We run an attraction and want a moving giant: an 18 m human figure that acts out steps, kneels and points at the sky before an audience. This order is for its bare inner frame with a mounting for our test wall. Head and shells come from others, except the hands' own covers. After the trials it goes outdoors into the rain, and a carriage takes the wall's place, so frame and mounting must part. We build one.

The figure need not balance; its feet hang free. It carries these shells and lamps: head 350 kg, chest 500, waist 300, and on each side upper arm 80, forearm 150, hand 75, thigh 250, shin 250, foot 200.

The hall's wall has steel sockets for M36 bolts, on a 0.5 m grid up to 8.8 m above the floor and a 1 m grid above that. One socket bears 590 kN. The hall has an overhead crane. Our control cabinets stand on the floor at the wall's foot. A fence keeps people out of reach while the figure moves.

| Target | Value |
|---|---|
| Number | 1 a year |
| Driven movement | 24 body axes and ten digits |
| Bare frame, toes to head seat | 13 to 16 m |
| Mass of frame and wall mounting | 30 t at most |
| Thigh swing | 80° forward, 20° back, or more |
| Knee bend | 95° or more |
| Arm raised forward | 115° or more |
| Speed of those three | 7°/s or more |
| Feet above the floor, any pose | 0.75 m or more |
| Supply | 400 V, three-phase |
| Power lost or stop pressed | every joint holds its pose |

# The design

## What the poses ask of the frame

The worst case is one leg held level. I estimate the thigh at 2.95 t with its shell, centred 1.8 m from the hip, the shin at 1.25 t and 4.9 m, and the foot at 0.7 t and 7.2 m. Together they turn the hip with about 160 kN m. Bowing with both arms forward sets the waist, at an estimated 220 kN m.

A leg is 6.13 m from hip to ankle and 2.79 m from there to a pointed toe. The hips therefore hang at 9.8 m.

## Holding it off the wall

| Choice | Taken | Rejected |
|---|---|---|
| Where to hold the figure | pelvis: 13 t above the waist drive | chest: 17 t below it, with the leg moments passing through the waist bearing |
| Distance to the wall | 7.5 m | 6.5 m: a leg swung back would strike the wall |
| Hip drive | two screw cylinders, 860 kg | three of the largest geared drives, 1.6 t |
| Leg carrier | plates that run from hip to hip | stubs on each side, with welds across their roots |

A leg swung back reaches 3.64 sin 25° + 2.49 + 2.68 + 0.11 = 6.8 m. At 7.5 m that leaves about 0.3 m in front of the cable cleats.

The bracket pulls at the top and pushes at the bottom. Frame and shells (30 t at 7.5 m) and the bracket itself, over 3 m between the bolt groups, give about 790 kN with the figure upright. Both legs level and a full bow add at most 2 × 160 + 220 kN m, which makes 970 kN. Six M36 at 11.8 and 12.8 m take the pull. Two more hold the foot.

The bolt holes are 45 mm wide to suit the sockets, so friction carries the weight: 348 kN with shells and bracket. The beams, which rise 1.85 m over 5.16 m, bring 790 × 1.85 / 5.16 = 283 kN of it to the head plate, where the pull leaves a grip of 0.15 × (6 × 290 - 790) = 143 kN. The head plate would slip, so before release a post must join it to the foot plate. One of 200 × 40 mm could bear the whole weight at 44 MPa, and even with hinged ends it would buckle only at 765 kN; its welds have still to be worked out.

The beams end midway between the columns of bolts, so the middle two take at least half the pull. The head's bolts are therefore tightened to only 290 kN: with 970 / 4 = 243 kN of pull, a socket there bears 533 kN. No pull reaches the foot, whose bolts are tightened to 450 kN. Once the post is in, all eight grip with 0.15 × (6 × 290 + 2 × 450) = 396 kN, only 1.1 times the weight. So the foot also needs two more bolts before release, which make it 531 kN, or 1.5 times.

A flange splits pelvis from bracket, ready for the carriage.

## Plates that run from hip to hip

Two 80 mm plates pass through slots in the pelvis, and each leg's roll pin runs through both. With a leg level, the more heavily loaded eye takes some 430 kN. Where the neck is 348 mm deep, that gives 430 kN × 0.354 m / (80 × 348² / 6) = 94 MPa, with no weld across that section. Between the two plates a web, a floor and a 60 mm end plate form a box against twist.

## Which drive for which axis

| Axis | Needs, kN m (estimate) | Gets, kN m |
|---|---|---|
| Waist pitch | 220 | two cylinders: 2 × 125 kN × 1.02 m = 255; at 3°/s their power leaves 241 |
| Waist yaw | under 20 | 14 × 92/28 teeth = 46 |
| Neck, both axes | 1.4 in a full bow | 2 |
| Hip roll | 60 | 125 kN × 0.526 m = 66 |
| Hip pitch | 160 | 193 with the leg level, at 8°/s |
| Knee | 40 | 55 |
| Ankle, both axes | 8 | 14 |
| Shoulder pitch | 37 | 55 |
| Shoulder roll | under 30 | 160 kN × 0.26 m = 42 |
| Elbow | 9 | 14 |
| Arm twist | 17 as tilt | 24 tilt rating, 14 torque |
| Wrist | 2 as tilt | 2.9 tilt rating, 2 torque |

At the hip the cylinders' lever is 0.35 m with the leg level. 8°/s is then 49 mm/s, where 15 kW at 90% efficiency leaves 276 kN in each. The lever is shortest, 278 mm, with the leg fully back, and still gives 167 kN m.

The geared joints use three sizes of cycloidal reducer, each with a braked servomotor. Where a fork carries the joint, a pin in a bronze bush supports the far side. The twist joint has no far side. Its reducer is a longer type with bearings set further apart.

The waist turns on a 1.32 m slewing bearing, and the chest's cables pass through its middle.

## Ends of travel

Knees, shoulders, elbows and ankle pitch meet polyurethane buffers 1° beyond their range. At the knee, 70 kN m on a 255 mm lever puts 275 kN on six 70 mm buffers, or 12 MPa. The other geared axes have steel stops about 2° out. The cylinders have end buffers of their own.

## Hands

Each digit has one self-locking screw actuator at its knuckle: 3 kN × 35 mm = 105 N m. Crossed links curl the further segments, which saves motors inside the fingers. Thumb and fingertips share the same space, so the controller has to move them in turn.

## Plate work for a single frame

Castings would need patterns for one set of parts. Cut plate needs none.

| Pieces | Material | Process |
|---|---|---|
| Boxes, forks, hubs, bracket | S355 plate and tube | laser- or flame-cut, sawn, some folded; welded |
| Pins, yaw pinion | 42CrMo4 | pins turned, hardened and ground; pinion milled, its teeth hardened |
| Palm frame, finger channels | aluminium 5052-H32 | laser-cut; channels folded |
| Finger links | aluminium 6061-T6 | laser-cut, reamed |
| Finger covers, cable liner | PA12 | sintered |
| Hand shells | ABS | vacuum-formed |

This asks for flat walls, folds of 40 mm inner radius in the leg sides, and holes to reach inside. Each weldment is stress-relieved before its seats are faced and bored in one setting, because welding would pull them out of line. Several deep seats carry 5 mm of stock for that. Many plates serve left and right turned over.

Reducers, motors, cylinders, the slewing bearing, bushes, buffers and cable clamps are bought.

Rain gets into the boxes, so boom, waist legs, upper arms and forearms have drain holes. The geared joints' motors are IP65 and the junction boxes IP66. The finger actuators, the grease pump and the trunks' floor plugs have no protection class yet; one must be specified for each before they go outdoors.

## Cables past every joint

Two trunks climb the wall on 22 cleats, each with conduits of 80, 80 and 54 mm. They feed boxes on the pelvis. From there conduits run to boxes on thighs, shins, chest and upper arms, with power and signals apart. Clamps stand on both sides of each joint that a conduit crosses, so no box carries a conduit's moving loop. The leads to the cylinders' motors still flex a little at their plugs, and the hip roll cylinder's at its box too. The shoulder's loop is 1,350 mm long for clamps that come 1,300 mm apart.

## Building up and getting at it

The bracket goes on the wall first, then pelvis, waist, chest and neck. The legs follow as finished units on their roll pins, then the arms joint by joint, the hands, and last the cables. Ground shims set the end play of each bushed fork that has no reducer.

A manhole in the boom reaches the inner flange bolts, and a hatch in the chest's base reaches the yaw gear. A pump greases the slewing ring and its teeth. Most large pins are greased from their ends.

## Against the brief

| Target | Verdict |
|---|---|
| One a year | met: only the hand shells need moulds, one for each of two shapes |
| 24 axes, ten digits | met: 4 in waist and neck, 5 in each limb, 5 digits a hand |
| 13 to 16 m | met: 14.5 m |
| 30 t | **missed**: estimated 27 t + 5.3 t for the bracket |
| Thigh 80° / 20° | met: 95° / 25°; the cylinders need 1,855 to 2,894 mm and have 1,845 to 2,905 |
| Knee 95° | met: 110°; clearance to the bracket, with the thigh fully back and the foot tilted inward, **missed**: at 10° of tilt the toe comes to 1.22 - 0.23 - 0.36 + 0.03 = 0.66 m from the middle, where a strut reaches past 0.7 m. The controller must bar inward tilt there, to be tested |
| Arm 115° | met: 130°; clearance with the arm rolled out to be tested |
| 7°/s | met by rating: hip 8, knee and shoulder 10, or 7.5 under load; to be tested |
| Feet 0.75 m up | met by the bare frame: about 0.84 m, toe pointed and foot tilted; the foot shell may reach only 0.09 m lower, which its maker has to keep to |
| Shell loads | to be tested; the torques rest on estimated masses, and waist pitch and hip roll have under a tenth in hand, so their needs must be worked out again from the parts' weights |
| 590 kN a socket | **missed**: 290 kN preload and about 240 kN pull in the head's middle bolts make 530 kN, and the foot's bolts have 450 kN, but without the post the head plate slips; sharing and preload to be tested |
| 400 V | met: all 27 body motors have 400 V three-phase drivers |
| Holds its pose | brakes on all body axes, self-locking digits; to be tested |

Weak spots:
- **Mass.** The overweight is the price of thick plate at the hips. Before release 2.4 t, which counts 0.1 t for the post, and a reserve for the estimate, must come out of the plates of hips and bracket, whose strength and sag then have to be worked out again. Failing that, a question to the buyer: may wall and carriage be given 32.4 t? The model still has these plates at their full weight and only two bolts at the bracket's foot, and it lacks the post between the bracket's head and foot plates.
- **Knee and shoulder at top speed.** Above 7.5°/s the large drives lose torque. At 10°/s about 41 kN m is left, barely more than a level shin needs. The controller must therefore keep these joints to 7.5°/s under load.
- **Arm roll pin.** Its front bush gets no grease and runs on graphite plugs. Its pressure and wear have still to be calculated; if they are too high, the pin needs a second grease hole from its rear end, as the beam's front plate covers the other.

design.py (build123d, millimetres) builds the pieces and their assembly, and ends with product, the parts list, where each made piece names the folder of its shop programs. Its other words: bodies: what moves as one, the first standing still; joins: how the copies of a body hold; joints: a tree, each at 0 in the pose drawn; loops: pins that close a linkage; couples: gears, screws, belts and cables; cables: drawn only; order: each copy with the way it comes from, and how far; show: about six seconds of the product at work; stands: false if it is held, hung or bolted down; mounted: what a wall, door or bench holds; yearly: how many are made in a year; spec: the ratings, loads, sizes and flows of such a product; drives: what moves each axis; tools: tool points with their payload; tolerances: datums, sizes and fits that matter, by piece. Part 1 of 7:

FILE: design.py
"""Inner frame of an 18 m moving statue, hung on its test bracket: 24 body axes and ten driven digits."""

import math
from collections import namedtuple

from build123d import *


# ---------------------------------------------------------------- standard sizes
# Cap screws are class 12.9, hexagon bolts 10.9; all go in to torque, with thread-locker. Pins and pinion are cut from quenched and tempered stock.
# On aluminium the torque is less: M12 70 N m (40 kN) on a hardened washer, M6 5 N m (4 kN). On the hand shells it is 4 N m, on the finger covers 1 N m.
# Every weldment is stress-relieved, and then its seats are faced and bored in one setting. So are the flanges of the boom and arm splices, whose halves are then drilled and reamed through one jig.
# A hub's drive-pin holes are milled in the setting of its pilot. Wrist flange and palm top share a jig, as the splices do.
CLEARANCE = {4: 4.5, 6: 6.6, 8: 9, 10: 11, 12: 13.5, 16: 17.5, 20: 22, 24: 26, 36: 39}  # ISO 273
PITCH = {4: 0.7, 6: 1, 8: 1.25, 10: 1.5, 12: 1.75, 16: 2, 20: 2.5, 24: 3}
CAP_HEAD = {4: (7, 3), 6: (10, 5), 8: (13, 6), 10: (16, 8), 12: (18, 10), 16: (24, 14), 20: (30, 17)}  # ISO 4762: head, key
HEX_HEAD = {20: (30, 12.5), 24: (36, 15), 36: (55, 22.5)}  # ISO 4017: across flats, height
GAP = 10  # between a fork's cheek and the hub that turns in it
PLAY = 0.08  # off a pin or spigot
PRESS, BUSH_CLOSING = 0.08, 0.07  # on a bush in its seat; its bore closes by nearly as much as it goes in
SMALL_STOP_PRESS, DOWEL_PRESS, DOWEL_PLAY = 0.04, 0.02, 0.1  # on a stop pin of the neck or wrist, on a dowel of m6, and in the hole that slides onto it
PIN_POSITION = 0.07  # the zone of a drive pin's hole, from its hub's face and pilot
FACING, SPOT, REGISTER = 5, 2, 4  # stock on a face that is machined after welding; depth of a spot face; depth of a centring shoulder
LEAD_IN, SPIGOT_LEAD = 1, 0.5
CLAMP_HOLE = 6.6  # holds a plate on the machine table while it is bored
BEND_R = 40
STRUT_TUBE, BEAM_TUBE, BRACE_TUBE = (400, 300, 8, 16), (300, 300, 10, 20), (200, 200, 8, 16)  # width, height, wall, corner
TIE_TUBE, RUNG_TUBE, CAP_TUBE = (100, 100, 6, 12), (60, 60, 5, 10), (150, 250, 9, 18)
PAD, CORNER_PAD = (120, 100, 60, 8), (340, 120, 60, 8)  # armour pads: length, height, stand-off, wall
PAD_SCREW, PAD_PITCH, ARMOUR_POST = 12, 60, 110
ARMOUR = {"head": 350, "chest": 500, "waist": 300, "upper arm": 80, "forearm": 150, "hand": 75, "thigh": 250, "shin": 250, "foot": 200}

Bolts = namedtuple("Bolts", "r count m")  # a bolt circle
Fold = namedtuple("Fold", "path t r")  # a folded plate: one face as a path, the thickness to its left, the inner radius
Pin = namedtuple("Pin", "name d length greased far", defaults=[0, 0])  # how far from its keeper, and from its far end, the grease comes out
# A hand shell: its ridge in side view (toward the wrist, up from the seam), where it is trimmed, half its width at the seam and at the ridge, and the radius of its edges.
Shell = namedtuple("Shell", "ridge ends half crown wall draft edge")
Segment = namedtuple("Segment", "name length wide tip", defaults=[False])  # of a digit; a wide bone forks round the narrow ones, which are bushed
BoxSize = namedtuple("BoxSize", "name length width height gland spread places")  # a power gland's outside; how far apart, and where, the glands of one face stand
Foot = namedtuple("Foot", "name length width t pitch m grip wall")  # a cable clamp's weld plate; its two screws, and how far they go in; the clamp's least wall
Member = namedtuple("Member", "section start end")  # a tube of the bracket, between two upright plates
Stop = namedtuple("Stop", "r d angle swing")  # a pin in a hub, so many degrees from straight down toward the back, and how far it swings in its cheek's slot
Buffer = namedtuple("Buffer", "d height stud count pitch")  # a row of round buffers with threaded studs
# A stop plate stands across a fork, tilted from upright toward the back and set off from the axis; each of its faces carries a row of buffers, lever out from the axis.
# half and root: its width and where its ends are welded to the fork; between the hubs it is only tongue wide. dog: thickness and height of the bars that strike it.
Overrun = namedtuple("Overrun", "name tilt offset lever t half root tongue dog buffer swing")
KEEPERS = {140: (220, 20, Bolts(90, 4, 12)), 120: (200, 20, Bolts(80, 4, 12)), 100: (180, 20, Bolts(70, 4, 12)),
             70: (130, 15, Bolts(50, 4, 8)), 50: (100, 15, Bolts(38, 4, 8))}  # by pin: the keeper plate's diameter, thickness and screws
KEEPER_GRIP = {12: 20, 8: 15}  # how far a keeper screw goes in
BUSH_LENGTH = {140: 60 - SPOT, 100: 30 - SPOT, 70: 25 - SPOT}
BUSH_WALL, BUSH_FLANGE, BUSH_COLLAR, GREASE_GROOVE = 10, 30, 8, 10
END_PLAY = 0.2  # a side, at a shim; a fork with a reducer has none, and its bush floats by the 4 mm that a shim would take
SHIM_T = GAP + SPOT - BUSH_COLLAR - END_PLAY  # each is ground to the gap that is measured in its fork, from 1 to 7

# ---------------------------------------------------------------- ranges of the geared axes, and the steel stops beyond them
WAIST_YAW, NECK_YAW, NECK_NOD, TWIST_SWING, WRIST_SWING, ANKLE_PITCH, ANKLE_LEAN = 20, 40, 20, 45, 90, 30, 10  # to each side
KNEE_RANGE, SHOULDER_RANGE, ELBOW_RANGE = (0, 110), (-20, 130), (0, 100)
OVERRUN, BUFFER_GAP, SLOT_PLAY = 2, 1, 3  # degrees from the controller's limit to a steel stop, and to a buffer; a slot's width over its pin
# At peak torque a row of buffers takes 280 kN at the knee, 240 at the shoulder, 110 at the elbow and 95 at the ankle: 10 to 12 MPa, and under 200 MPa in the steel.
# Run into at full speed and peak torque (1 kJ in a large drive, 0.2 in a medium one) it gives by a third, and the reducer sees less than four times its rated torque.
KNEE_BUFFER, SHOULDER_BUFFER, SMALL_BUFFER = Buffer(70, 40, 12, 6, 80), Buffer(100, 40, 16, 3, 108), Buffer(50, 25, 10, 5, 58)
KNEE_STOP = Overrun("Knee", 0, 130, 255, 80, 288, (320, 458), 238, (100, 70), KNEE_BUFFER, KNEE_RANGE)
ANKLE_STOP = Overrun("Ankle", 0, 45, 185, 40, 195, (240, 366), 155, (50, 50), SMALL_BUFFER, (-ANKLE_PITCH, ANKLE_PITCH))
SHOULDER_STOP = Overrun("Shoulder", 30, 0, 290, 80, 210, (320, 420), 158, (60, 100), SHOULDER_BUFFER, (-SHOULDER_RANGE[1], -SHOULDER_RANGE[0]))
ELBOW_STOP = Overrun("Elbow", 20, -70, 160, 40, 185, (195, 300), 143, (50, 50), SMALL_BUFFER, (-ELBOW_RANGE[1], -ELBOW_RANGE[0]))
STUD_LENGTH, EAR_LAND = 1.5, 8  # in diameters; of a hub round a dog's end, for the weld
SMALL_STOP_D = 20
NECK_YAW_STOP, NECK_NOD_STOP = Stop(160, SMALL_STOP_D, 0, (-NECK_YAW, NECK_YAW)), Stop(150, SMALL_STOP_D, 90, (-NECK_NOD, NECK_NOD))
WRIST_STOP_R, WRIST_DOG = 140, 15  # two pins in the cheek; the degrees that a pin and half the dog take up
YAW_STOP, YAW_STOP_R, YAW_DOGS = (100, 25, 65), 675, 45  # length, thickness, height; inner face; the dogs stand under the chest's rear corners
TWIST_STOP, TWIST_STOP_R = (40, 50, 20), 160
ANKLE_BAR, ANKLE_BAR_X = (50, 240, 10), 115  # the foot beam's side meets it at 12.4 degrees

# ---------------------------------------------------------------- geared joints: cycloidal reducer and servomotor
Drive = namedtuple("Drive", "name d spigot output_d pilot cheek gap flange body_d body seat cover case_bolts output_bolts dowel cover_bolts "
                            "motor frame motor_flange motor_spigot motor_bolts shaft stator brake encoder ratio kw motor_nm rated peak tilt kg motor_kg")
# The large drive gives its rated torque up to 7.5 degrees a second (1500 rpm), and less at its top speed.
# The output's screws hold 77, 18.5 and 3.4 kN m by friction (0.15); its four drive pins clock the hub and pass the peak torque on their own.
LARGE = Drive("Large", 680, 560, 500, 280, 35, GAP, 90, 590, 140, 115, 26, Bolts(315, 12, 20), Bolts(200, 16, 20), (25, 24), Bolts(272, 8, 12),
              "Large", 220, 20, 200, Bolts(117.5, 4, 12), 42, 270, 80, 55, 1200, 11, 70, 55000, 70000, 44000, 480, 62)
MEDIUM = Drive("Medium", 380, 300, 260, 140, 25, GAP, 45, 320, 90, 65, 21, Bolts(172, 16, 12), Bolts(100, 12, 16), (20, 18), Bolts(145, 4, 8),
               "Medium", 130, 15, 110, Bolts(72.5, 4, 8), 28, 200, 60, 45, 1120, 5, 15.8, 14000, 17500, 12000, 85, 19)
SMALL = Drive("Small", 230, 180, 150, 60, 20, GAP, 25, 190, 60, 35, 12, Bolts(104, 12, 8), Bolts(52, 8, 12), (10, 14), Bolts(85, 4, 6),
              "Small", 80, 8, 70, Bolts(45, 4, 6), 19, 110, 35, 30, 800, 1, 3.2, 2000, 4000, 2900, 20, 4.4)
# The arm hangs on the twist reducer's own bearings, with 17 kN m when it is level: they are heavier, and stand further apart.
LONG = MEDIUM._replace(name="Long", gap=30, body=160, seat=125, tilt=24000, kg=125)
COVER_CORD, EYE_THREAD = 2, 16  # the O-ring under a motor cover; for an eye bolt in the rim of a reducer that two people can't lift
PILOT_HEIGHT, SEAL_W, SQUEEZE = 8, 6, 0.15

# ---------------------------------------------------------------- electric ball-screw cylinders
Ram = namedtuple("Ram", "name pin eye_r eye_w tube_d tube_top rod_d rod closed stroke gear gear_half motor_x motor_d motor kn kw kg")
HIP_RAM = Ram("Hip cylinder", 120, 105, 125, 190, 1620, 110, 1550, 1845, 1060, (1400, 1620), 120, 295, 190, (1400, 790), 300, 15, (260, 95, 75))
SHORT_RAM = Ram("Short cylinder", 50, 45, 56, 115, 570, 60, 540, 655, 320, (70, 170), 65, 160, 130, (170, 480), 125, 7, (42, 11, 24))
SHOULDER_RAM = Ram("Shoulder cylinder", 50, 45, 56, 125, 480, 55, 460, 580, 255, (70, 170), 70, 165, 130, (170, 480), 160, 7, (44, 9, 24))
ROLL_RAM = SHORT_RAM._replace(name="Roll cylinder", stroke=110)  # its end buffers stop the hip before the thigh meets the wing
EYE_HOUSING, EYE_RING = 0.7, 1.2  # an eye's width as a share of its inner ring's; that ring's diameter over the pin's
RAM_PLUGS = ((0.25, 0.62, 0.78), (0.15, 0.5, 0.94))  # diameter and reach as shares of the motor's diameter, place along it
LUG_T, LUG_R, LUG_GAP = 20, 55, 60  # the clevis of a short cylinder

# ---------------------------------------------------------------- wall bracket and pelvis
WALL_Y, SOCKET_GRID, SOCKET_ROW = 7500, 500, 8800  # the test wall's face; above this row only every second socket is there
WALL_HALF, WALL_Z, WALL_T = 930, (8675, 9950), 40
HEAD_PLATE_HALF, HEAD_PLATE_Z, HEAD_PLATE_T = 1150, (11650, 12950), 60
FOOT_ANCHORS = [(0, SOCKET_ROW + SOCKET_GRID * k) for k in (0, 2)]
HEAD_ANCHORS = [(SOCKET_GRID * i, SOCKET_ROW + SOCKET_GRID * k) for i in (-2, 0, 2) for k in (6, 8)]
ANCHOR, ANCHOR_LENGTH, ANCHOR_HOLE, ANCHOR_WASHER, SILL = 36, 150, 45, (100, 15), (250, 20)  # the wide holes take up where the sockets lie
TUBE_VENT = 15  # in the wall plates, behind each tube: lets its air out in welding and in the furnace, and the wall covers it
BRACKET_TIES, TIE_LENGTH = (1250, 1650, 2050), 1120  # along the struts
PELVIS_HALF, PELVIS_Y, PELVIS_Z, PELVIS_T = 335, (-450, 2200), (9480, 10620), 20
PELVIS_FACE_HALF = 375
PELVIS_BULKHEADS, BULKHEAD_T, PELVIS_RIBS = (705, 1300), 30, (700, 1200, 1700)  # the first bulkhead stands behind the lugs
BOOM_DRAIN = 25  # lets out the rain that the manhole lets in, behind each bulkhead
BOOM_HALF, BOOM_Z, BOOM_T = 515, (9360, 10760), 40
BOOM_PITCH, BOOM_EDGE = 130, 60
BOOM_BOLTS = ([(x, z) for x in (-400, 400) for z in (*range(9450, 10451, 200), PELVIS_Z[1] - PELVIS_T - BOOM_EDGE, PELVIS_Z[1] + BOOM_EDGE)]
              + [(BOOM_PITCH * k, z) for k in range(-2, 3) for z in (PELVIS_Z[1] - PELVIS_T - BOOM_EDGE, PELVIS_Z[1] + BOOM_EDGE)])
BOOM_DOWEL, BOOM_DOWELS = (20, 70), [(x, z) for x in (-400, 400) for z in (9550, 9950, 10350)]  # they locate the splice, and bear its 290 kN of shear without friction
BOOM_GUSSETS = [BOOM_PITCH * (k + 0.5) for k in range(-3, 3)]
BRACKET_FRONT = PELVIS_Y[1] + 2 * BOOM_T
BEAM = Member(BEAM_TUBE, (180, BRACKET_FRONT, 10455), (SOCKET_GRID, WALL_Y - HEAD_PLATE_T, sum(HEAD_PLATE_Z) / 2))
STRUT_FOOT_X = 710
STRUT = Member(STRUT_TUBE, (295, BRACKET_FRONT, 9530), (STRUT_FOOT_X, WALL_Y - WALL_T, 9290))
BRACE = Member(BRACE_TUBE, (305, BRACKET_FRONT, 10130), (STRUT_FOOT_X, WALL_Y - WALL_T, 9570))
# Each outrigger is one plate from hip to hip, let into slots in the pelvis's sides, so that no weld lies across its root
OUTRIGGER_Y, OUTRIGGER_T, OUTRIGGER_R = (20, 430), 80, 150
OUTRIGGER_FOOT, OUTRIGGER_LAND, OUTRIGGER_SWEEP = 9950, 20, (950, 9840, 500)  # its lower edge in the pelvis; beside the slots; the hollow under its neck
# A web, a floor and an end plate box the two outriggers in, so that their bushes stay in line when a lifted leg twists them
OUTRIGGER_BOX_X, OUTRIGGER_BOX_Z, OUTRIGGER_END_T = 780, (10355, 10560), 60  # how far the floor reaches; the undersides of floor and web
OUTRIGGER_END_LIP, OUTRIGGER_VENT = 15, 25  # below the floor, for its weld; the hole in the floor
WING_Y, WING_REACH, WING_ANGLE, WING_T = (-300, 0), 420, 28, 12

# ---------------------------------------------------------------- waist, chest and neck
WAIST_AXIS = (-300, 10100)  # y, z
WAIST_Y, WAIST_HALF, WAIST_T = (-650, 600), 790, 15
WAIST_LEG_X, WAIST_LEG_BACK, WAIST_LEG_T, WAIST_FOOT = (385, 680), -100, 25, 9850
WAIST_DRAIN = 25  # in each leg's sole, at the end that dips in a bow
SLEW_SEAT, WAIST_DECK_T = 11975, 50
WAIST_FLOOR, WAIST_SHELF, WAIST_DECK, WAIST_SHELF_T = 11050, 11490, SLEW_SEAT + REGISTER - WAIST_DECK_T, 20
WAIST_HOOD_HALF, WAIST_HOOD_FOOT, WAIST_TOP = 760, WAIST_SHELF + WAIST_SHELF_T, (-570, 570, -400, 560)
WAIST_BAR_Z, WAIST_GUSSETS = 10560, (-470, 0, 470)
WAIST_RAM, WAIST_RAM_X = (720, 10720, 11390), 70  # y, lower and upper pin of the two cylinders
SLEEVE_D, SLEEVE_WALL, SLEEVE_GAP = 220, 6, 6  # leads the cables through the slewing ring and shuts off its gear
LINER_WALL, LINER_PLAY, LINER_LIP = 8, 0.2, 8  # keeps them off the steel, and stands out at both ends
TURNTABLE_R = 700
SLEW_R, SLEW_RACE, SLEW_H = 660, 560, 90
SLEEVE_H = SLEW_H - 2 * REGISTER - SLEEVE_GAP
SLEW_OUTER_BOLTS, SLEW_INNER_BOLTS = Bolts(615, 16, 20), Bolts(515, 16, 20)
MODULE, SLEW_TEETH, PINION_TEETH, PINION_BORE, BACKLASH = 10, 92, 28, 125, 0.8
SLEW_OUTER_SEAT, SLEW_INNER_SEAT = (2 * SLEW_R + 2 * PLAY, 2 * SLEW_RACE - 20), (2 * SLEW_RACE, MODULE * (SLEW_TEETH - 4))  # centring recesses: outer and inner diameter
PINION_T, PINION_HUB, PINION_HUB_D = 93, 18, 246  # in all; the hub lies in the turntable, below the teeth
YAW_SEAT = WAIST_DECK + SPOT
PINION_TOOTH, PINION_ROOT, PINION_TIP = (math.pi * MODULE - BACKLASH) / 2, MODULE * (PINION_TEETH / 2 - 1.4), MODULE * (PINION_TEETH / 2 + 1)
PINION_PIN_HOLE = MEDIUM.dowel[0] + 0.5  # leaves room for what the quench moves: the pilot centres the pinion, its twelve screws hold the torque, and the drive pins back them up
PINION_Y = MODULE * (SLEW_TEETH - PINION_TEETH) / 2
NOZZLE, NOZZLE_ANGLE, NOZZLE_REACH, NOZZLE_M = (215, PINION_Y), 134, 116, 12  # one on each side of the mesh, aimed at the pinion
GREASE_WAY, GREASE_WAY_D = (100, 11750), 30  # y, z: through the hood's side
HATCH, HATCH_D, HATCH_COVER, HATCH_BOLTS = (0, 385), 160, (220, 6), Bolts(97, 4, 8)  # over the mesh
CHEST_BASE = SLEW_SEAT + SLEW_H
CHEST_HALF, CHEST_Y, CHEST_T, CHEST_BASE_T = 565, 550, 15, 45
CHEST_FOOT = CHEST_BASE - REGISTER + CHEST_BASE_T
CHEST_DECK, CHEST_TOP, CHEST_DECK_T = 14140, 14920, 20
WINDOW_HALF, WINDOW_TOP, WINDOW_R = 365, 13165, 90
CHEST_FLOOR, RUNGS = 13750, (12600, 13000, 13420)
COLLAR_Y = 490
NECK_BASE = CHEST_TOP + CHEST_DECK_T
NECK_HALF, NECK_Y, NECK_HEIGHT, NECK_DECK, NECK_T = (345, 285), (-350, 280), 490, 290, 10
NECK_BOLTS = [(x, y) for x in (-250, 0, 250) for y in (-385, 315)]
NECK_PITCH, NECK_CHEEK_X, HEAD_SEAT = 480, -100, 130  # above the neck's base, off its axis, above the pitch axis
NECK_EAR = (140, 60, 45)  # a corner of the cheek round its stop's slot

# ---------------------------------------------------------------- legs: from the hip's pitch axis, x outward, z up the leg
HIP, LEG_SPLAY = (1220, 0, 9800), 3
LEG_FRAME = Pos(HIP) * Rot(0, -LEG_SPLAY, 0)
HIP_ROLL = (-130, 700)
HIP_DECK, HIP_DECK_X, HIP_DECK_Y = (480, 530), (-450, 430), (-300, 780)
HIP_PEAK, HIP_PLATE_T, HIP_CHEEK_T = (-60, 900), 20, 60
HIP_CRANK_R, HIP_CRANK_ANGLE = 600, 58
HIP_CRANK = (HIP_CRANK_R * math.sin(math.radians(HIP_CRANK_ANGLE)), -HIP_CRANK_R * math.cos(math.radians(HIP_CRANK_ANGLE)))
HIP_LEVER, HIP_RAM_BASE, HIP_RAM_Y = (-660, 720), (530, 9750), 690
RAM_X, RAM_FOOT, RAM_LUG_T = 200, (500, -2350), 35
SPACER_D, SPACER_WALL, EYE_PLAY = 152.4, 16, 0.5
HIP_TUBE, HIP_BOSS_R, HIP_BOSS_T, HIP_WAY = (220, 20), 135, 100, 150  # round the hip pin, from web to web
HIP_RIB_X, HIP_RIB_Y, HIP_RIB_T = 40, 210, 30  # box the deck in between the cheeks, over the webs' noses
THIGH, THIGH_T = 3640, 12
THIGH_HALF, KNEE_HALF, THIGH_TAPER = 445, 300, (-520, -1950)
THIGH_FRONT_Y, THIGH_BACK_Y, THIGH_END = -380, 200, 295 - THIGH
THIGH_HUB_R, THIGH_HUB_T = 200, 30
THIGH_BACK_Z, THIGH_WEBS = (-700, -3200), (-500, -720, -1990, -3170)
THIGH_RIB_Z, THIGH_GUSSET_X, KNEE_RIB_Z = -400, 280, -3030
THIGH_SIDE = Fold([(THIGH_HALF, 400), (THIGH_HALF, THIGH_TAPER[0]), (KNEE_HALF, THIGH_TAPER[1]), (KNEE_HALF, THIGH_END)], -THIGH_T, BEND_R)
THIGH_FRONT = Fold([(-270, 380), (THIGH_FRONT_Y, 250), (THIGH_FRONT_Y, -2050), (-200, THIGH_END)], THIGH_T, BEND_R)
HIP_HALF = THIGH_HALF - THIGH_T - GAP
HIP_WEB_X = HIP_HALF - HIP_BOSS_T  # each web stands right beside a cylinder's eye
DRUM_R, DRUM_T, DRUM_ANGLES, DRUM_FLATS = 320, 10, (27, -56), (165, 20)
SHIN, SHIN_T, SHIN_HALF, SHIN_Y = 2490, 10, 255, 220
SHIN_CRANK, ANKLE_X, ANKLE_HALF, SHIN_END = (-1680, -2090), -230, 205, -2260
SHIN_TOP, SHIN_NECK, SHIN_SKIRT, SHIN_WEBS = -150, -420, -2150, (-460, -1600)
SHIN_FRONT = Fold([(-120, -250), (-SHIN_Y, SHIN_NECK), (-SHIN_Y, SHIN_SKIRT)], SHIN_T, BEND_R)
SHIN_OUTER, SHIN_INNER = (Fold([(s * SHIN_HALF, SHIN_TOP), (s * SHIN_HALF, SHIN_CRANK[0]), (ANKLE_X + s * ANKLE_HALF, SHIN_CRANK[1]),
                                (ANKLE_X + s * ANKLE_HALF, SHIN_END)], -s * SHIN_T, BEND_R) for s in (1, -1))
SHIN_LUG, SHIN_LUG_Y, SHIN_LUGS = (120, 100, 100, 8), -40, (-590, -930)  # the left shin has two lugs on each side, and the right one a rail in their place
SHIN_RAIL, SHIN_RAIL_FOOT = (55, 165, -1010, -480), 70  # its frame: out from the shin's side, and along it
GUARD_LENGTH, GUARD_ANGLE, GUARD_HOLE = 430, 22, 250
GUARD_SCREW, GUARD_SCREWS, GUARD_NOTCH, GUARD_NOTCH_PITCH = (10, 35), (70, 385), 40, 100  # thread and length; down from the guard's top edge
ANKLE_ROLL, ANKLE_BACK, ANKLE_FLOOR, ANKLE_TOP = -400, 170, -160, 60
FOOT_T, FOOT_HALF, FOOT_TOP, FOOT_Y = 8, 162, -200, (-150, 135)
FOOT_CRANK, FOOT_X, TOE, TOE_D = (-330, -1130), 215, (-985, -2490), 220
TOE_PIVOT, TOE_BOSS = 80, (110, 45)  # takes the foot shell's pivot; diameter and length
FOOT_FRONT = Fold([(FOOT_Y[0], FOOT_TOP), (FOOT_Y[0], -1420), (-990, -2370)], FOOT_T, 600)
FOOT_BACK = Fold([(FOOT_Y[1], FOOT_TOP), (FOOT_Y[1], -1560), (-860, -2510)], -FOOT_T, 850)
FOOT_OUTER, FOOT_INNER = (Fold([(s * FOOT_HALF, FOOT_TOP), (s * FOOT_HALF, FOOT_CRANK[0]), (FOOT_X + s * FOOT_HALF, FOOT_CRANK[1]),
                                (FOOT_X + s * FOOT_HALF, TOE[1] - 200)], -s * FOOT_T, BEND_R) for s in (1, -1))

# ---------------------------------------------------------------- arms: from the shoulder's pitch axis, x outward, z up the arm
SHOULDER, ARM_SPLAY = (2400, 0, 14520), 14
ARM_FRAME = Pos(SHOULDER) * Rot(0, -ARM_SPLAY, 0)
SPLICE_X, SPLICE_T, SPLICE_Y, SPLICE_Z = -1670, 30, 560, (65, 860)
SPLICE_BOLTS = [(y, 130 + 95 * k) for y in (-525, 525) for k in range(8)]
SPLICE_DOWEL, SPLICE_DOWELS = (16, 55), [(y, 130 + 95 * 3.5) for y in (-525, 525)]
YOKE_T, YOKE_KINK, YOKE_WEB_T, FORK_HALF = 12, -790, 20, 210
YOKE_ROOT, YOKE_MID, YOKE_TIP = (-830, -130, -470, 470), (-835, -365, -150, 250), (-700, -450, -150, 250)  # -top, -bottom, front, back
SHOULDER_HUB_R, SHOULDER_HUB_X = LARGE.output_d / 2 + 10, FORK_HALF - GAP - LARGE.cheek
HUB_FOOT, HUB_TAIL = -270, (400, -200, -30)  # the hubs' lower edge; the tail that carries the roll crank: back, bottom, top
FORK_HOLLOW = (-240, 430, -90)  # in the drive cheek's front edge: its centre and radius
TWIST = -1220
ROLL_FOOT = TWIST + 2 * LONG.cheek + LONG.gap
BEAM_HALF, BEAM_Y, BEAM_TOP, BEAM_CORNER = 170, 200, -240, (95, 75)  # the arm's upper half; its front plate's inner corner is cut off to pass the fork
BEAM_STRAPS, BEAM_LUG, BEAM_GUSSET_X = (-380, -590, -950), (-120, -850), 45
# The roll joint lies inside the beam's head, and its cylinder behind the beam
ARM_ROLL, ROLL_T, ROLL_EYE_R, ROLL_EYE_TOP, ROLL_CHEEK_END, BEAM_WEB = -430, 30, 115, -40, -700, -600
BEAM_SIDE_TOPS, BEAM_BACK_TOP, BEAM_HEEL = {"inner": ARM_ROLL + 100, "outer": ARM_ROLL - 90}, ARM_ROLL - 110, (60, 240)
ARM_RAM_Y, ARM_RAM_FOOT, ROLL_CRANK = 340, (0, ROLL_FOOT + 70), (340, -310)
BEAM_CLAMP = (-60, -520)
BEAM_DRAIN = 15  # over the web, on the beam's low side: keeps the roll bushes out of standing water
ARM_HALF, ARM_T, ARM_EAR, ARM_FLANGE_T, ARM_SPLICE, ARM_END = 210, 10, 255, 15, -1750, -1935
ARM_BOLTS = [(x, y) for x in (-165, -55, 55, 165) for y in (-234, 234)]
ROLL_CHEEK_Y = BEAM_Y - ARM_T
ROLL_EYE_Y = ROLL_CHEEK_Y - ROLL_T - GAP
ELBOW = -2150
FOREARM_W, FOREARM_T, FOREARM_R, FOREARM_Z = 300, 9, 18, (-2310, -3970)
WRIST_SIDE, WRIST_HALF, WRIST_FLANGE_T = 170, 180, 15
WRIST_BOLTS = [(x, y) for x in (-110, 110) for y in (-166, 166)]
WRIST = FOREARM_Z[1] - WRIST_FLANGE_T
WRIST_D, WRIST_WALL, WRIST_LENGTH, WRIST_TURN = 130, 6, 400, 25
WRIST_CLAMP, WRIST_SADDLE = 110, (10, 45)  # the finger leads' clamp above the palm; the width of its foot's heel, and the degrees that this reaches round
PALM_BOLTS, PALM_DOWEL, PALM_FLANGE_R = Bolts(80, 8, 12), (16, 40), 98
PALM_DOWELS = [(0, -PALM_BOLTS.r), (0, PALM_BOLTS.r)]
PLUG_HOLE = (160, -3880, -3660, 50)  # in the forearm, for a hand to the wrist motor's plugs: width, from, to, corner
WRIST_DRAIN = 9  # beside the reducer, on the forearm's low side: keeps the wrist motor out of standing water
FOREARM_PADS = [(x, z) for x in (-70, 70) for z in (-2560, -3700)]  # on its back
HAND = WRIST - SMALL.cheek - GAP - WRIST_LENGTH

# ---------------------------------------------------------------- hands: x toward the back of the hand, z toward the wrist
PALM_X, PALM_T, PALM_TOP_T, KNUCKLES = 88, 12, 20, -835
FINGERS = ("index", "second", "third", "little")
FINGER_Y = [-215 + 170 * k for k in range(4)]
FINGER = Segment("First", 380, False), Segment("Middle", 320, True), Segment("Tip", 240, False, True)
THUMB = Segment("Thumb", 250, False), Segment("Thumb tip", 230, True, True)
FINGER_W, FINGER_H, FINGER_WALL, FINGER_BEVEL, COVER_GAP, MITRE = 160, 150, 3, 18, 3, (50, 80)  # the mitre at a joint: where it begins from the back, and how far it runs along the palm side
TIP_TAPER = (130, 0), (35, 16), (0, 42)  # from the end; how much slimmer all round
BONE_T, BONE_R, BONE_X, BONE_W, TIP_BONE = 6, 9, 66, 114, 120
WEB_START, WEB_END, BONE_SCREWS = 10, 62, (45, 100)  # from a bone's near and far joint; the screws from each, on a tip both from the near one
HOOD = (120, 70, 58, 35)  # turns inside the cover before it: width, radius, degrees; how far the cover is lifted to pass it over the bone
COVER_PAD, LINK_GUIDE = 30, (90, 90, 6)  # width; width, depth and thickness of the slotted wall that keeps a link in the middle
KNUCKLE_BUSH, LINK_BUSH = (22, 12, 28, 3), (16, 12)  # ISO 4379: outside, length, flange
SMALL_PLAY, SMALL_PRESS, SIDE_PLAY = 0.1, 0.04, 0.5
FORK_W, LINK_T = BONE_W + 2 * (KNUCKLE_BUSH[3] + SIDE_PLAY), LINK_BUSH[1]
KNUCKLE_PIN, LINK_PIN, CRANK, EAR_R, BOSS_R, LINK_R = 16, 12, 35, 20, 15, 14
PIN_HEAD, CLIP_T, PIN_END = 3, 1, 2.5
CIRCLIPS = {12: (11.5, 1.8, 3.3), 16: (15.2, 2.2, 3.7)}  # DIN 471: groove, the ring's width, its lugs' height
CLIP_GAP, CLIP_LUG, CLIP_HOLE = 3.3, 3.4, 1.7
FINGER_CURL, THUMB_CURL = (77, 82), (72, 90)
BASE_LENGTH, BASE_T, ACTUATOR_Z, ACTUATOR_D = 430, 8, 390, 50
BASE_BOLTS = [(y, z) for y in (-30, 30) for z in (90, 330)]
FINGER_BASE = Fold([(-FORK_W / 2, -60), (-FORK_W / 2, PALM_X - BASE_T), (FORK_W / 2, PALM_X - BASE_T), (FORK_W / 2, -60)], BASE_T, 12)
THUMB_JOINT, THUMB_ANGLE, THUMB_ROOT = (-470, -410, -320), 63, (-60, 20)
THUMB_PLATE, THUMB_COVER, THUMB_BAR = (110, 0, 520), (75, 50, 400, 3), (130, 440, 495, 15)  # half the width, from, to, thickness
THUMB_BAR_BOLTS = [(y, sum(THUMB_BAR[1:3]) / 2) for y in (-80, 80)]
SHELL_Y, SEAM_X, SEAM_ANGLE, RIM_GAP = 40, 90, 19, 1  # the two shells meet in a plane that leans toward the fingertips
BACK_SHELL = Shell([(55, 0), (45, 140), (-10, 220), (-360, 335), (-700, 365), (-850, 310), (-930, 0)], (-820, 60), 380, 300, 3.5, 4, 14)
PALM_SHELL = Shell([(-90, 0), (-120, 290), (-785, 61), (-805, 0)], (-810, -160), 380, 315, 4, 4, 14)
BACK_SEATS, PALM_SEATS = ((2, 0.45), (3, 0.65)), ((1, 0.25), (1, 0.75))  # the facet, and how far along it, where a screw goes into each rib
RIBS, RIB_T, RIB_LAND, RIB_TAP = (SHELL_Y - 170, SHELL_Y + 170), 12, 20, 18  # between the fingers' channels
SHELL_WASHER = (6.4, 18, 1.6)  # ISO 7093 M6
HARD_WASHER = (13, 24, 2.5)  # ISO 7089 M12

# ---------------------------------------------------------------- electrics
MAIN_BOX = BoxSize("Main junction box", 520, 440, 220, 120, 125, (-1, 0, 1))  # on the boom and the chest
THIGH_JUNCTION = BoxSize("Thigh junction box", 360, 280, 190, 100, 60, (-1, 1))
JUNCTION = BoxSize("Junction box", 260, 220, 160, 78, 45, (-1, 1))
DRIVER_BOX = BoxSize("Hand driver case", 640, 250, 200, 42, 36, (-1, 1))
SIGNAL_GLAND = 0.56  # of the power gland
# Diameters, power and signals. A motor's leads, and the corrugated conduits that they lie in (80, 54, 42, 34 and 28, with bores of 68, 47, 36, 29 and 23):
HEAVY, LEAD, LIGHT = (20, 8), (14, 8), (10, 7)
TRUNK = (80, 80, 54)  # 4 heavy, 1 light, mains and earth fill 43% of the bore; 9 leads 38%; 15 signal leads 43%
LEG_FEED = (80, 34)  # 3 heavy, 2 leads and earth 35%; 5 signal leads 38%
CHEST_FEED = (80, 42)  # 1 heavy, 4 leads, 1 light, mains and earth 34%; 7 signal leads 35%
ARM_FEED = (54, 34)  # 2 leads, 1 light, mains and earth 36%; 4 signal leads 30%
SHIN_FEED = (42, 28)  # 2 leads and earth 34%; 2 signal leads 24%
CABLE_GAP, PUMP_LEAD = 6, (8,)
BOX_EAR, BOX_EAR_T, BOX_WALL, BOX_CORNER, GLAND_LENGTH, LID_T, GASKET = 20, 6, 4, 45, 25, 6, 2
BOOM_BOX, CHEST_BOX, THIGH_BOX, SHIN_BOX, ARM_BOX, DRIVER_Z = (1650, 10090), (0, 13500), (0, -2870), (0, -1250), (0, -1820), -2990
LID_SCREWS = [(x * (DRIVER_BOX.length / 2 - 12), y * (DRIVER_BOX.width / 2 - 12)) for x in (-1, 1) for y in (-1, 1)]
BOARD, BOARD_X, BOSS_TOP = (160, 140, 1.6), -130, 16
BOARD_HOLES = [(x * (BOARD[0] / 2 - 6), y * (BOARD[1] / 2 - 6)) for x in (-1, 1) for y in (-1, 1)]
FINGER_PLUGS, SUPPLY_PLUG, BUS_PLUG = [(-68, 23 * k) for k in range(-2, 3)], (70, -35), (70, 35)  # on the board
SUPPLY, SUPPLY_X = (215, 115, 50), 120
SUPPLY_HOLES = [(x * (SUPPLY[0] / 2 + 7), y * 45) for x in (-1, 1) for y in (-1, 1)]
CASE_BOSSES = [(BOARD_X + x, y) for x, y in BOARD_HOLES] + [(SUPPLY_X + x, y) for x, y in SUPPLY_HOLES]
CASE_RESTS = [(BOARD_X - 58, -23), (BOARD_X - 58, 23), (BOARD_X + 58, -25), (BOARD_X + 58, 25)]  # under the terminals
FEED, FINGER_LEAD = (16, 8), 7  # diameters of the cables into a driver case: mains and bus, and one for each digit
FINGER_LEADS = (FINGER_LEAD,) * 5
DRIVER_PORTS = [(1, 1, row, 0, d) for row, d in enumerate(FEED)] + [(-1, side, 0, shift, FINGER_LEAD) for side, shift in ((-1, -8), (-1, 0), (-1, 8), (1, -4), (1, 4))]  # end, side, row, shift, cable
EARTH_LEAD, EARTH_HEIGHT, EARTH_RUN, EARTH_LUG = 7, 20, 100, (25, 2)  # from each box to a screw of its own on the link; the lug's length and thickness
CLAMP_FEET = SMALL_FOOT, LARGE_FOOT, TRUNK_FOOT = (Foot("Small clamp foot", 110, 25, 12, 80, 6, 10, 6), Foot("Large clamp foot", 180, 50, 20, 150, 10, 15, 10),
                                                   Foot("Trunk clamp foot", 280, 50, 20, 250, 10, 15, 10))
CLAMP_MOUTH, CLAMP_MARGIN, LEDGE = 2, 5, 10  # an insert's flare; of a foot beyond its clamp, and above the sill that it is welded to
THIGH_CLAMPS, SHIN_CLAMP = ((70, -770), (90, -1400), (90, -2100)), (115, -700)
WAIST_WAY, CHEST_WAY = (370, 670, 11150, 11420, 50), (-260, 260, 12290, 12500, 50)  # windows for the chest feeds
CLEAT, CLEAT_W, CLEAT_CLAMP, CLEAT_BOLT = Fold([(-45, 0), (85, 0), (85, 340)], 12, 26), 80, 195, 60  # an angle round a socket's bolt; its clamp's middle from the wall
CLEAT_RUNS = [[(SOCKET_GRID * i, SOCKET_ROW + SOCKET_GRID * k) for i, rows in run for k in rows]
              for run in (((-1, (-15, -11)), (-3, range(-8, 1))), ((0, (-15, -11)), (-2, range(-8, 1))))]  # each trunk's sockets, from the floor up
STRUT_CLAMPS, BRACE_CLAMPS, TRUNK_CROSSING = (500, 1750, 3000, 4250), (3300, 4250), 50  # along the struts and a brace; the second trunk crosses the last tie at this angle
FLOOR_PLUG, FLOOR_GLANDS = (160, 380, 180), ((-100, 100), (10, 100), (105, 70))  # width, depth, height; each gland's place and outside
GREASE_THREAD, GREASE_DRILL, GREASE_CROSS, NIPPLE_DEPTH = 10, 8.5, 6, 10
PUMP, PUMP_D, PUMP_HEIGHT = (-780, -60, 11860), 140, 330
PUMP_BOLTS = Bolts(90, 4, 8)


# ================================================================ sketches and features that many pieces share
def turned(point, angle):
    """A point of a side view, turned about the origin; a positive angle takes -z toward -x."""
    c, s = math.cos(math.radians(angle)), math.sin(math.radians(angle))
    return point[0] * c + point[1] * s, point[1] * c - point[0] * s


def outline(*nodes, plane=Plane.XZ):
    """A sketch through corners (x, z) and, anticlockwise, round circles (x, z, r); a negative r is a hollow."""
    nodes = [(*n, 0)[:3] for n in nodes]
    heads = [math.atan2(b[1] - a[1], b[0] - a[0]) - math.asin((b[2] - a[2]) / math.dist(a[:2], b[:2])) for a, b in zip(nodes, nodes[1:] + nodes[:1])]
    on = lambda n, head: (n[0] + n[2] * math.sin(head), n[1] - n[2] * math.cos(head))
    with BuildSketch(plane) as sketch:
        with BuildLine():
            for k, node in enumerate(nodes):
                if node[2]:
                    way = math.copysign(1, node[2])
                    sweep = way * (way * (heads[k] - heads[k - 1]) % math.tau)
                    ThreePointArc(on(node, heads[k - 1]), on(node, heads[k - 1] + sweep / 2), on(node, heads[k]))
                Line(on(node, heads[k]), on(nodes[(k + 1) % len(nodes)], heads[k]))
        make_face()
    return sketch.sketch


def oblong(x0, x1, z0, z1, r=0, plane=Plane.XZ):
    (x0, x1), (z0, z1) = sorted((x0, x1)), sorted((z0, z1))
    return outline((x0 + r, z0 + r, r), (x1 - r, z0 + r, r), (x1 - r, z1 - r, r), (x0 + r, z1 - r, r), plane=plane)


def disc(r, centre=(0, 0), plane=Plane.XZ):
    with BuildSketch(plane) as sketch, Locations(centre):
        Circle(r)
    return sketch.sketch


def both_sides(*nodes):
    """The nodes of a symmetric outline, from those of its right half, bottom to top."""
    return [*nodes, *((-n[0], *n[1:]) for n in reversed(nodes))]


def backward(nodes):
    return [(n[0], n[1], -n[2]) if len(n) > 2 else n for n in reversed(nodes)]


def plate(sketch, t):
    extrude(sketch, t / 2, both=True)


def window(sketch):
    extrude(sketch, 500, both=True, mode=Mode.SUBTRACT)


def drill(d, spots, plane=Plane.XZ, depth=None):
    with Locations(plane), Locations(*spots):
        Hole(d / 2, depth)


def ring(bolts, centre=(0, 0)):
    return [(centre[0] + bolts.r * math.cos(a), centre[1] + bolts.r * math.sin(a)) for a in (math.tau * (k + 0.5) / bolts.count for k in range(bolts.count))]


def reducer_seat(drive, centre=(0, 0)):
    """H7 bore and tapped holes for a reducer's case."""
    drill(drive.spigot, [centre])
    drill(drive.case_bolts.m, ring(drive.case_bolts, centre))


def drive_pins(drive, centre=(0, 0)):
    r = drive.output_bolts.r
    return [(centre[0] + x, centre[1] + z) for x, z in ((r, 0), (0, r), (-r, 0), (0, -r))]


def pin_hole(drive):
    return drive.dowel[0] + DOWEL_PLAY


def output_seat(drive, centre=(0, 0)):
    """H7 pilot bore, tapped holes and drive-pin holes for a reducer's output."""
    drill(drive.pilot, [centre])
    drill(drive.output_bolts.m, ring(drive.output_bolts, centre))
    drill(pin_hole(drive), drive_pins(drive, centre))


def case_spot(drive):
    return drive.d + 20


def output_spot(drive):
    return drive.output_d + 20


def spot_face(d, t, depth, centre=(0, 0), way=1, inner=0):
    """A machined round seat, or a ring, in the face toward -y (way 1) or +y (way -1) of a plate that is t thick."""
    face = Plane.XZ.offset(way * t / 2)
    extrude(disc(d / 2, centre, face) - disc(inner / 2, centre, face) if inner else disc(d / 2, centre, face), depth, both=True, mode=Mode.SUBTRACT)


def stop_spot(stop, swing=0):
    return turned((0, -stop.r), -stop.angle - swing)


def stop_slot(stop):
    start, end = stop.swing[0] - OVERRUN, stop.swing[1] + OVERRUN
    with BuildSketch(Plane.XZ) as slot:
        SlotArc(Edge.make_three_point_arc(*(stop_spot(stop, a) for a in (start, (start + end) / 2, end))), stop.d + SLOT_PLAY)
    window(slot.sketch)


def dog_pose(stop, way):
    """The middle (y, z) and the tilt of the front (way -1) or rear (1) dog as drawn: it touches its buffers BUFFER_GAP past the end of the swing."""
    tilt = stop.tilt + stop.swing[way > 0] + way * BUFFER_GAP
    return turned((stop.offset + way * (stop.t / 2 + stop.buffer.height + stop.dog[0] / 2), stop.lever), tilt), tilt


def dog_ear(stop, way):
    """The two corners that carry a hub's outline round a dog's end."""
    (y, z), tilt = dog_pose(stop, way)
    corners = [turned((k * stop.dog[0] / 2, stop.dog[1] / 2), tilt) for k in (1, -1)]
    return [(y + dy, z + dz, EAR_LAND) for dy, dz in corners]


def buffer_spots(stop):
    return [(stop.buffer.pitch * (k - (stop.buffer.count - 1) / 2), stop.lever) for k in range(stop.buffer.count)]


def pin_seat(d, centre=(0, 0)):
    """H7 bore for a pin, and tapped holes for its keeper plate."""
    drill(d, [centre])
    drill(KEEPERS[d][2].m, ring(KEEPERS[d][2], centre))


def clamp_holes(r, centre=(0, 0), plane=Plane.XZ):
    drill(CLAMP_HOLE, ring(Bolts(r, 4, 0), centre), plane)


def bush_spot(d):
    return d + 2 * BUSH_FLANGE + 6


def bush_seat(d, t, centre=(0, 0)):
    """H7 bore for a bush, spot-faced on both sides so that one plate serves left and right."""
    drill(d + 2 * BUSH_WALL, [centre])
    for way in (1, -1):
        spot_face(bush_spot(d), t, SPOT, centre, way)
    clamp_holes(d / 2 + BUSH_FLANGE + 15, centre)


def box_holes(centre, size=JUNCTION):
    return [(centre[0] + x, centre[1] + z) for x in (20 - size.width / 2, size.width / 2 - 20) for z in (-(size.length + BOX_EAR) / 2, (size.length + BOX_EAR) / 2)]


def box_taps(centre, size=JUNCTION):
    """The tapped holes for a box, and for its earth screw below it."""
    return box_holes(centre, size) + [(centre[0], centre[1] - size.length / 2 - EARTH_RUN)]


def driver_port(end, side, row, shift):
    return gland(DRIVER_BOX, Vector(end, 0, 0), Vector(0, side, 0), row) + Vector(0, shift, 0)


def gland(size, way, toward, row):
    """The mouth of a box's cable gland, on the face that way and off its middle toward one side; row 0 takes power, row 1 signals."""
    reach = (size.length if abs(way.X) > 0.5 else size.width) / 2 + GLAND_LENGTH
    return way * reach + toward * size.spread + Vector(0, 0, BOX_EAR_T + 2 + size.gland * (0.5 + 0.8 * row))


def face_of(fold, share):
    """The nodes of a folded plate's given face (share 0) or of its other face (share 1)."""
    lefts = [Vector(a[1] - b[1], b[0] - a[0]).normalized() for a, b in zip(fold.path, fold.path[1:])]
    off = fold.t * share
    nodes = [tuple(Vector(fold.path[0]) + lefts[0] * off)[:2]]
    for corner, a, b in zip(fold.path[1:], lefts, lefts[1:]):
        way = math.copysign(1, a.cross(b).Z)
        r = way * (fold.r + max(way * fold.t, 0))
        nodes.append((*tuple(Vector(corner) + (a + b) * (r / (1 + a.dot(b))))[:2], r - off))
    return nodes + [tuple(Vector(fold.path[-1]) + lefts[-1] * off)[:2]]


def folded(fold, *edge):
    """A folded plate, trimmed to an outline (y, z) as seen along x."""
    extrude(outline(*face_of(fold, 0), *backward(face_of(fold, 1))), 1500, both=True)
    extrude(outline(*edge, plane=Plane.YZ), 1500, both=True, mode=Mode.INTERSECT)


def across(fold, z):
    """Where a folded plate's given face lies at height z."""
    a, b = next((a, b) for a, b in zip(fold.path, fold.path[1:]) if b[1] <= z)
    return a[0] + (b[0] - a[0]) * (z - a[1]) / (b[1] - a[1])


def between(outer, inner, top, bottom):
    """The outline of a front or back plate that covers two folded sides."""
    edge = lambda fold: [(across(fold, bottom), bottom), *(p for p in reversed(fold.path) if bottom < p[1] < top), (across(fold, top), top)]
    return edge(outer) + edge(inner)[::-1]


def opposite(fold):
    return Fold([(-x, z) for x, z in fold.path], -fold.t, fold.r)


def crosswise(nodes):
    """An outline (x, z) of a link, in the frame of a plate that is folded about x."""
    return [(-x, z) for x, z in nodes]

def tapered_box(length, near, far, t):
    """Places and outlines of the four flat walls of a box along z, from rectangle near to far (x0, x1, y0, y1); front and back cover the sides."""
    faces = {}
    for name, k, out in (("left", 0, Vector(-1, 0, 0)), ("right", 1, Vector(1, 0, 0)), ("front", 2, Vector(0, -1, 0)), ("back", 3, Vector(0, 1, 0))):
        axis = Vector(abs(out.X), abs(out.Y), 0)
        up = (axis * (far[k] - near[k]) + Vector(0, 0, length)).normalized()
        faces[name] = (axis * near[k], (out - up * out.dot(up)).normalized(), up)
    walls = {}
    for name, (origin, normal, up) in faces.items():
        at, inset = Plane(origin - normal * t / 2, x_dir=normal.cross(up), z_dir=up), t * (name in ("left", "right"))
        one, other = ((faces[n][0] - faces[n][1] * inset, faces[n][1]) for n in (("front", "back") if inset else ("left", "right")))
        limits, cover = [(Vector(), Vector(0, 0, -1)), one, (Vector(0, 0, length), Vector(0, 0, 1)), other], -1 if inset else 1
        lines = [(n.dot(at.x_dir), n.dot(up), n.dot(p - at.origin) + way * abs(n.dot(normal)) * t / 2) for (p, n), way in zip(limits, (-1, cover, -1, cover))]
        corners = [((c * e - b * f) / (a * e - b * d), (a * f - c * d) / (a * e - b * d)) for (a, b, c), (d, e, f) in zip(lines, lines[1:] + lines[:1])]
        walls[name] = (at.location, corners)
    return walls


def spun(*points):
    """A solid of revolution about z, through points (r, z)."""
    revolve(outline(*points), Axis.Z)


def rod(d, z0, z1, x=0, mode=Mode.ADD):
    with Locations((x, 0, (z0 + z1) / 2)):
        Cylinder(d / 2, abs(z1 - z0), mode=mode)


def stub(d, x0, x1, z, mode=Mode.ADD):
    with Locations(((x0 + x1) / 2, 0, z)):
        Cylinder(d / 2, abs(x1 - x0), rotation=(0, 90, 0), mode=mode)


def hollow_section(w, h, wall, r, length, plane=Plane.XY):
    extrude(oblong(-w / 2, w / 2, -h / 2, h / 2, r, plane), length / 2, both=True)
    extrude(oblong(wall - w / 2, w / 2 - wall, wall - h / 2, h / 2 - wall, r - wall, plane), length / 2, both=True, mode=Mode.SUBTRACT)


def toothed(teeth, thickness, inner, outer, start):
    """An involute outline, 20 degrees, between two radii; thickness is a tooth's on the pitch circle, and the first lies at angle start. Below the base circle the root is round."""
    pitch_r = MODULE * teeth / 2
    base_r = pitch_r * math.cos(math.radians(20))
    involute = lambda r: math.tan(a := math.acos(min(base_r / r, 1))) - a
    half = lambda r: thickness / 2 / pitch_r + involute(pitch_r) - involute(r)
    spot = lambda r, a: (r * math.cos(a), r * math.sin(a))
    first = max(inner, base_r)
    radii = [first + (outer - first) * (k / 4) ** 1.5 for k in range(5)]
    edges, step = [], math.tau / teeth
    for mid in (math.radians(start) + step * k for k in range(teeth)):
        edges += [Edge.make_spline([Vector(spot(r, mid + way * half(r))) for r in radii]) for way in (-1, 1)]
        edges.append(Edge.make_three_point_arc(spot(outer, mid - half(outer)), spot(outer, mid), spot(outer, mid + half(outer))))
        edges.append(Edge.make_three_point_arc(spot(first, mid + half(first)), spot(inner, mid + step / 2), spot(first, mid + step - half(first))))
    return Face(Wire.combine(edges)[0])


def in_world(frame, x, z):
    spot = (frame * Pos(x, 0, z)).position
    return spot.X, spot.Z


HIP_ROLL_AXIS = in_world(LEG_FRAME, *HIP_ROLL)
WAIST_HOOD = tapered_box(WAIST_DECK - WAIST_HOOD_FOOT, (-WAIST_HOOD_HALF, WAIST_HOOD_HALF, WAIST_Y[0] + WAIST_T, WAIST_Y[1] - WAIST_T), WAIST_TOP, WAIST_T)
YOKE_INNER = tapered_box(YOKE_KINK - SPLICE_X - SPLICE_T, YOKE_ROOT, YOKE_MID, YOKE_T)
YOKE_OUTER = tapered_box(FORK_HALF - YOKE_KINK - YOKE_WEB_T, YOKE_MID, YOKE_TIP, YOKE_T)
NECK_WAIST = NECK_HALF[0] + (NECK_HALF[1] - NECK_HALF[0]) * NECK_DECK / NECK_HEIGHT
NECK_BOX = tapered_box(NECK_DECK - FACING - NECK_T, (-NECK_HALF[0], NECK_HALF[0], *NECK_Y), (-NECK_WAIST, NECK_WAIST, *NECK_Y), NECK_T)
DRUM_START, DRUM_END = (Vector(turned((-DRUM_R, 0), a)) + Vector(turned((0, flat), a)) for a, flat in zip(DRUM_ANGLES, (DRUM_FLATS[0], -DRUM_FLATS[1])))
DRUM_CORNER = turned((-DRUM_R / math.cos(math.radians(DRUM_ANGLES[0] - DRUM_ANGLES[1]) / 2), 0), sum(DRUM_ANGLES) / 2)
KNEE_DRUM = Fold([tuple(DRUM_START)[:2], DRUM_CORNER, tuple(DRUM_END)[:2]], DRUM_T, DRUM_R - DRUM_T)
HIP_SLOPE = (HIP_DECK_X[1], HIP_DECK[1] + 30), HIP_PEAK
GUARD_TOP = (-SHIN_Y, SHIN + SHIN_CRANK[1])
YOKE_BOTTOM_SLOPE = (YOKE_MID[1] - YOKE_TIP[1]) / (FORK_HALF - YOKE_KINK - YOKE_WEB_T)
THUMB_AT = Pos(THUMB_JOINT) * Rot(0, THUMB_ANGLE, 0) * Rot(0, 0, -90)
THUMB_PLATE_Y = THUMB_JOINT[1] - PALM_X
SEAM = Pos(SEAM_X, SHELL_Y, 0) * Rot(0, SEAM_ANGLE, 0)
SHELLS_AT = {way: SEAM * Plane((way * RIM_GAP, 0, 0), x_dir=(0, 0, 1), z_dir=(way, 0, 0)).location for way in (1, -1)}  # of the back and the palm


def collar_x(z):
    """The inner face of the chest's slanted shoulder flange at height z."""
    x0, z0 = in_world(ARM_FRAME, SPLICE_X - SPLICE_T, 0)
    return x0 - (z - z0) * math.tan(math.radians(ARM_SPLAY))


def member_plane(member):
    """Lies in a member's middle, z along it; its top is in one plane with that of its twin on the other side."""
    start, end = Vector(member.start), Vector(member.end)
    along = end - start
    return Plane((start + end) / 2, x_dir=Vector(0, -along.Z, along.Y).cross(along), z_dir=along)


def member_cut(member):
    """The normal of a member's two parallel end cuts, in its own frame."""
    plane = member_plane(member)
    return Vector(plane.x_dir.Y, plane.y_dir.Y, plane.z_dir.Y)


def member_length(member):
    return math.dist(member.start, member.end)


# ================================================================ wall bracket
def tube_vents(*members):
    drill(TUBE_VENT, both_sides(*((member.end[0], member.end[2]) for member in members)))


def make_wall_plate():
    with BuildPart() as part:
        plate(oblong(-WALL_HALF, WALL_HALF, *WALL_Z), WALL_T)
        drill(ANCHOR_HOLE, FOOT_ANCHORS)
        tube_vents(STRUT, BRACE)
    return part.part


def make_wall_head_plate():
    with BuildPart() as part:
        plate(oblong(-HEAD_PLATE_HALF, HEAD_PLATE_HALF, *HEAD_PLATE_Z), HEAD_PLATE_T)
        drill(ANCHOR_HOLE, HEAD_ANCHORS)
        tube_vents(BEAM)
    return part.part


def make_wall_sill():
    with BuildPart() as part:
        plate(oblong(10 - WALL_HALF, WALL_HALF - 10, 10 - SILL[0] / 2, SILL[0] / 2 - 10), SILL[1])
        drill(ANCHOR_HOLE, [(0, 0)])
    return part.part


def make_wall_washer():
    with BuildPart() as part:
        plate(disc(ANCHOR_WASHER[0] / 2), ANCHOR_WASHER[1])
        drill(ANCHOR + 1, [(0, 0)])
    return part.part


def make_bracket_face():
    with BuildPart() as part:
        plate(oblong(-BOOM_HALF, BOOM_HALF, *BOOM_Z), BOOM_T)
        drill(24, BOOM_BOLTS)
        drill(BOOM_DOWEL[0], BOOM_DOWELS)
    return part.part


def bracket_member(member):
    length = member_length(member)
    with BuildPart() as part:
        hollow_section(*member.section, 2 * length)
        with Locations(Plane((0, 0, 0), z_dir=member_cut(member))):
            Box(length, length, member.end[1] - member.start[1], mode=Mode.INTERSECT)
    return part.part


def make_bracket_beam():
    return bracket_member(BEAM)


def make_bracket_strut():
    return bracket_member(STRUT)


def make_bracket_brace():
    return bracket_member(BRACE)


def make_bracket_tie():
    with BuildPart() as part:
        hollow_section(*TIE_TUBE, TIE_LENGTH)
    return part.part


# ================================================================ pelvis and boom
def make_pelvis_floor():
    with BuildPart() as part:
        plate(oblong(-PELVIS_HALF, PELVIS_HALF, PELVIS_Y[0] + PELVIS_T, PELVIS_Y[1]), PELVIS_T)
        window(oblong(-200, 200, 110, 420, 60))
        drill(160, [(0, WAIST_AXIS[0])])  # for the grease gun to the waist pins
        drill(BOOM_DRAIN, [(0, y + BULKHEAD_T + BOOM_DRAIN) for y in PELVIS_BULKHEADS])
    return part.part


def make_pelvis_roof():
    with BuildPart() as part:
        plate(oblong(-PELVIS_HALF, PELVIS_HALF, PELVIS_Y[0] + PELVIS_T, PELVIS_Y[1]), PELVIS_T)
        window(oblong(-190, 190, 1350, 1850, 150))  # manhole
    return part.part
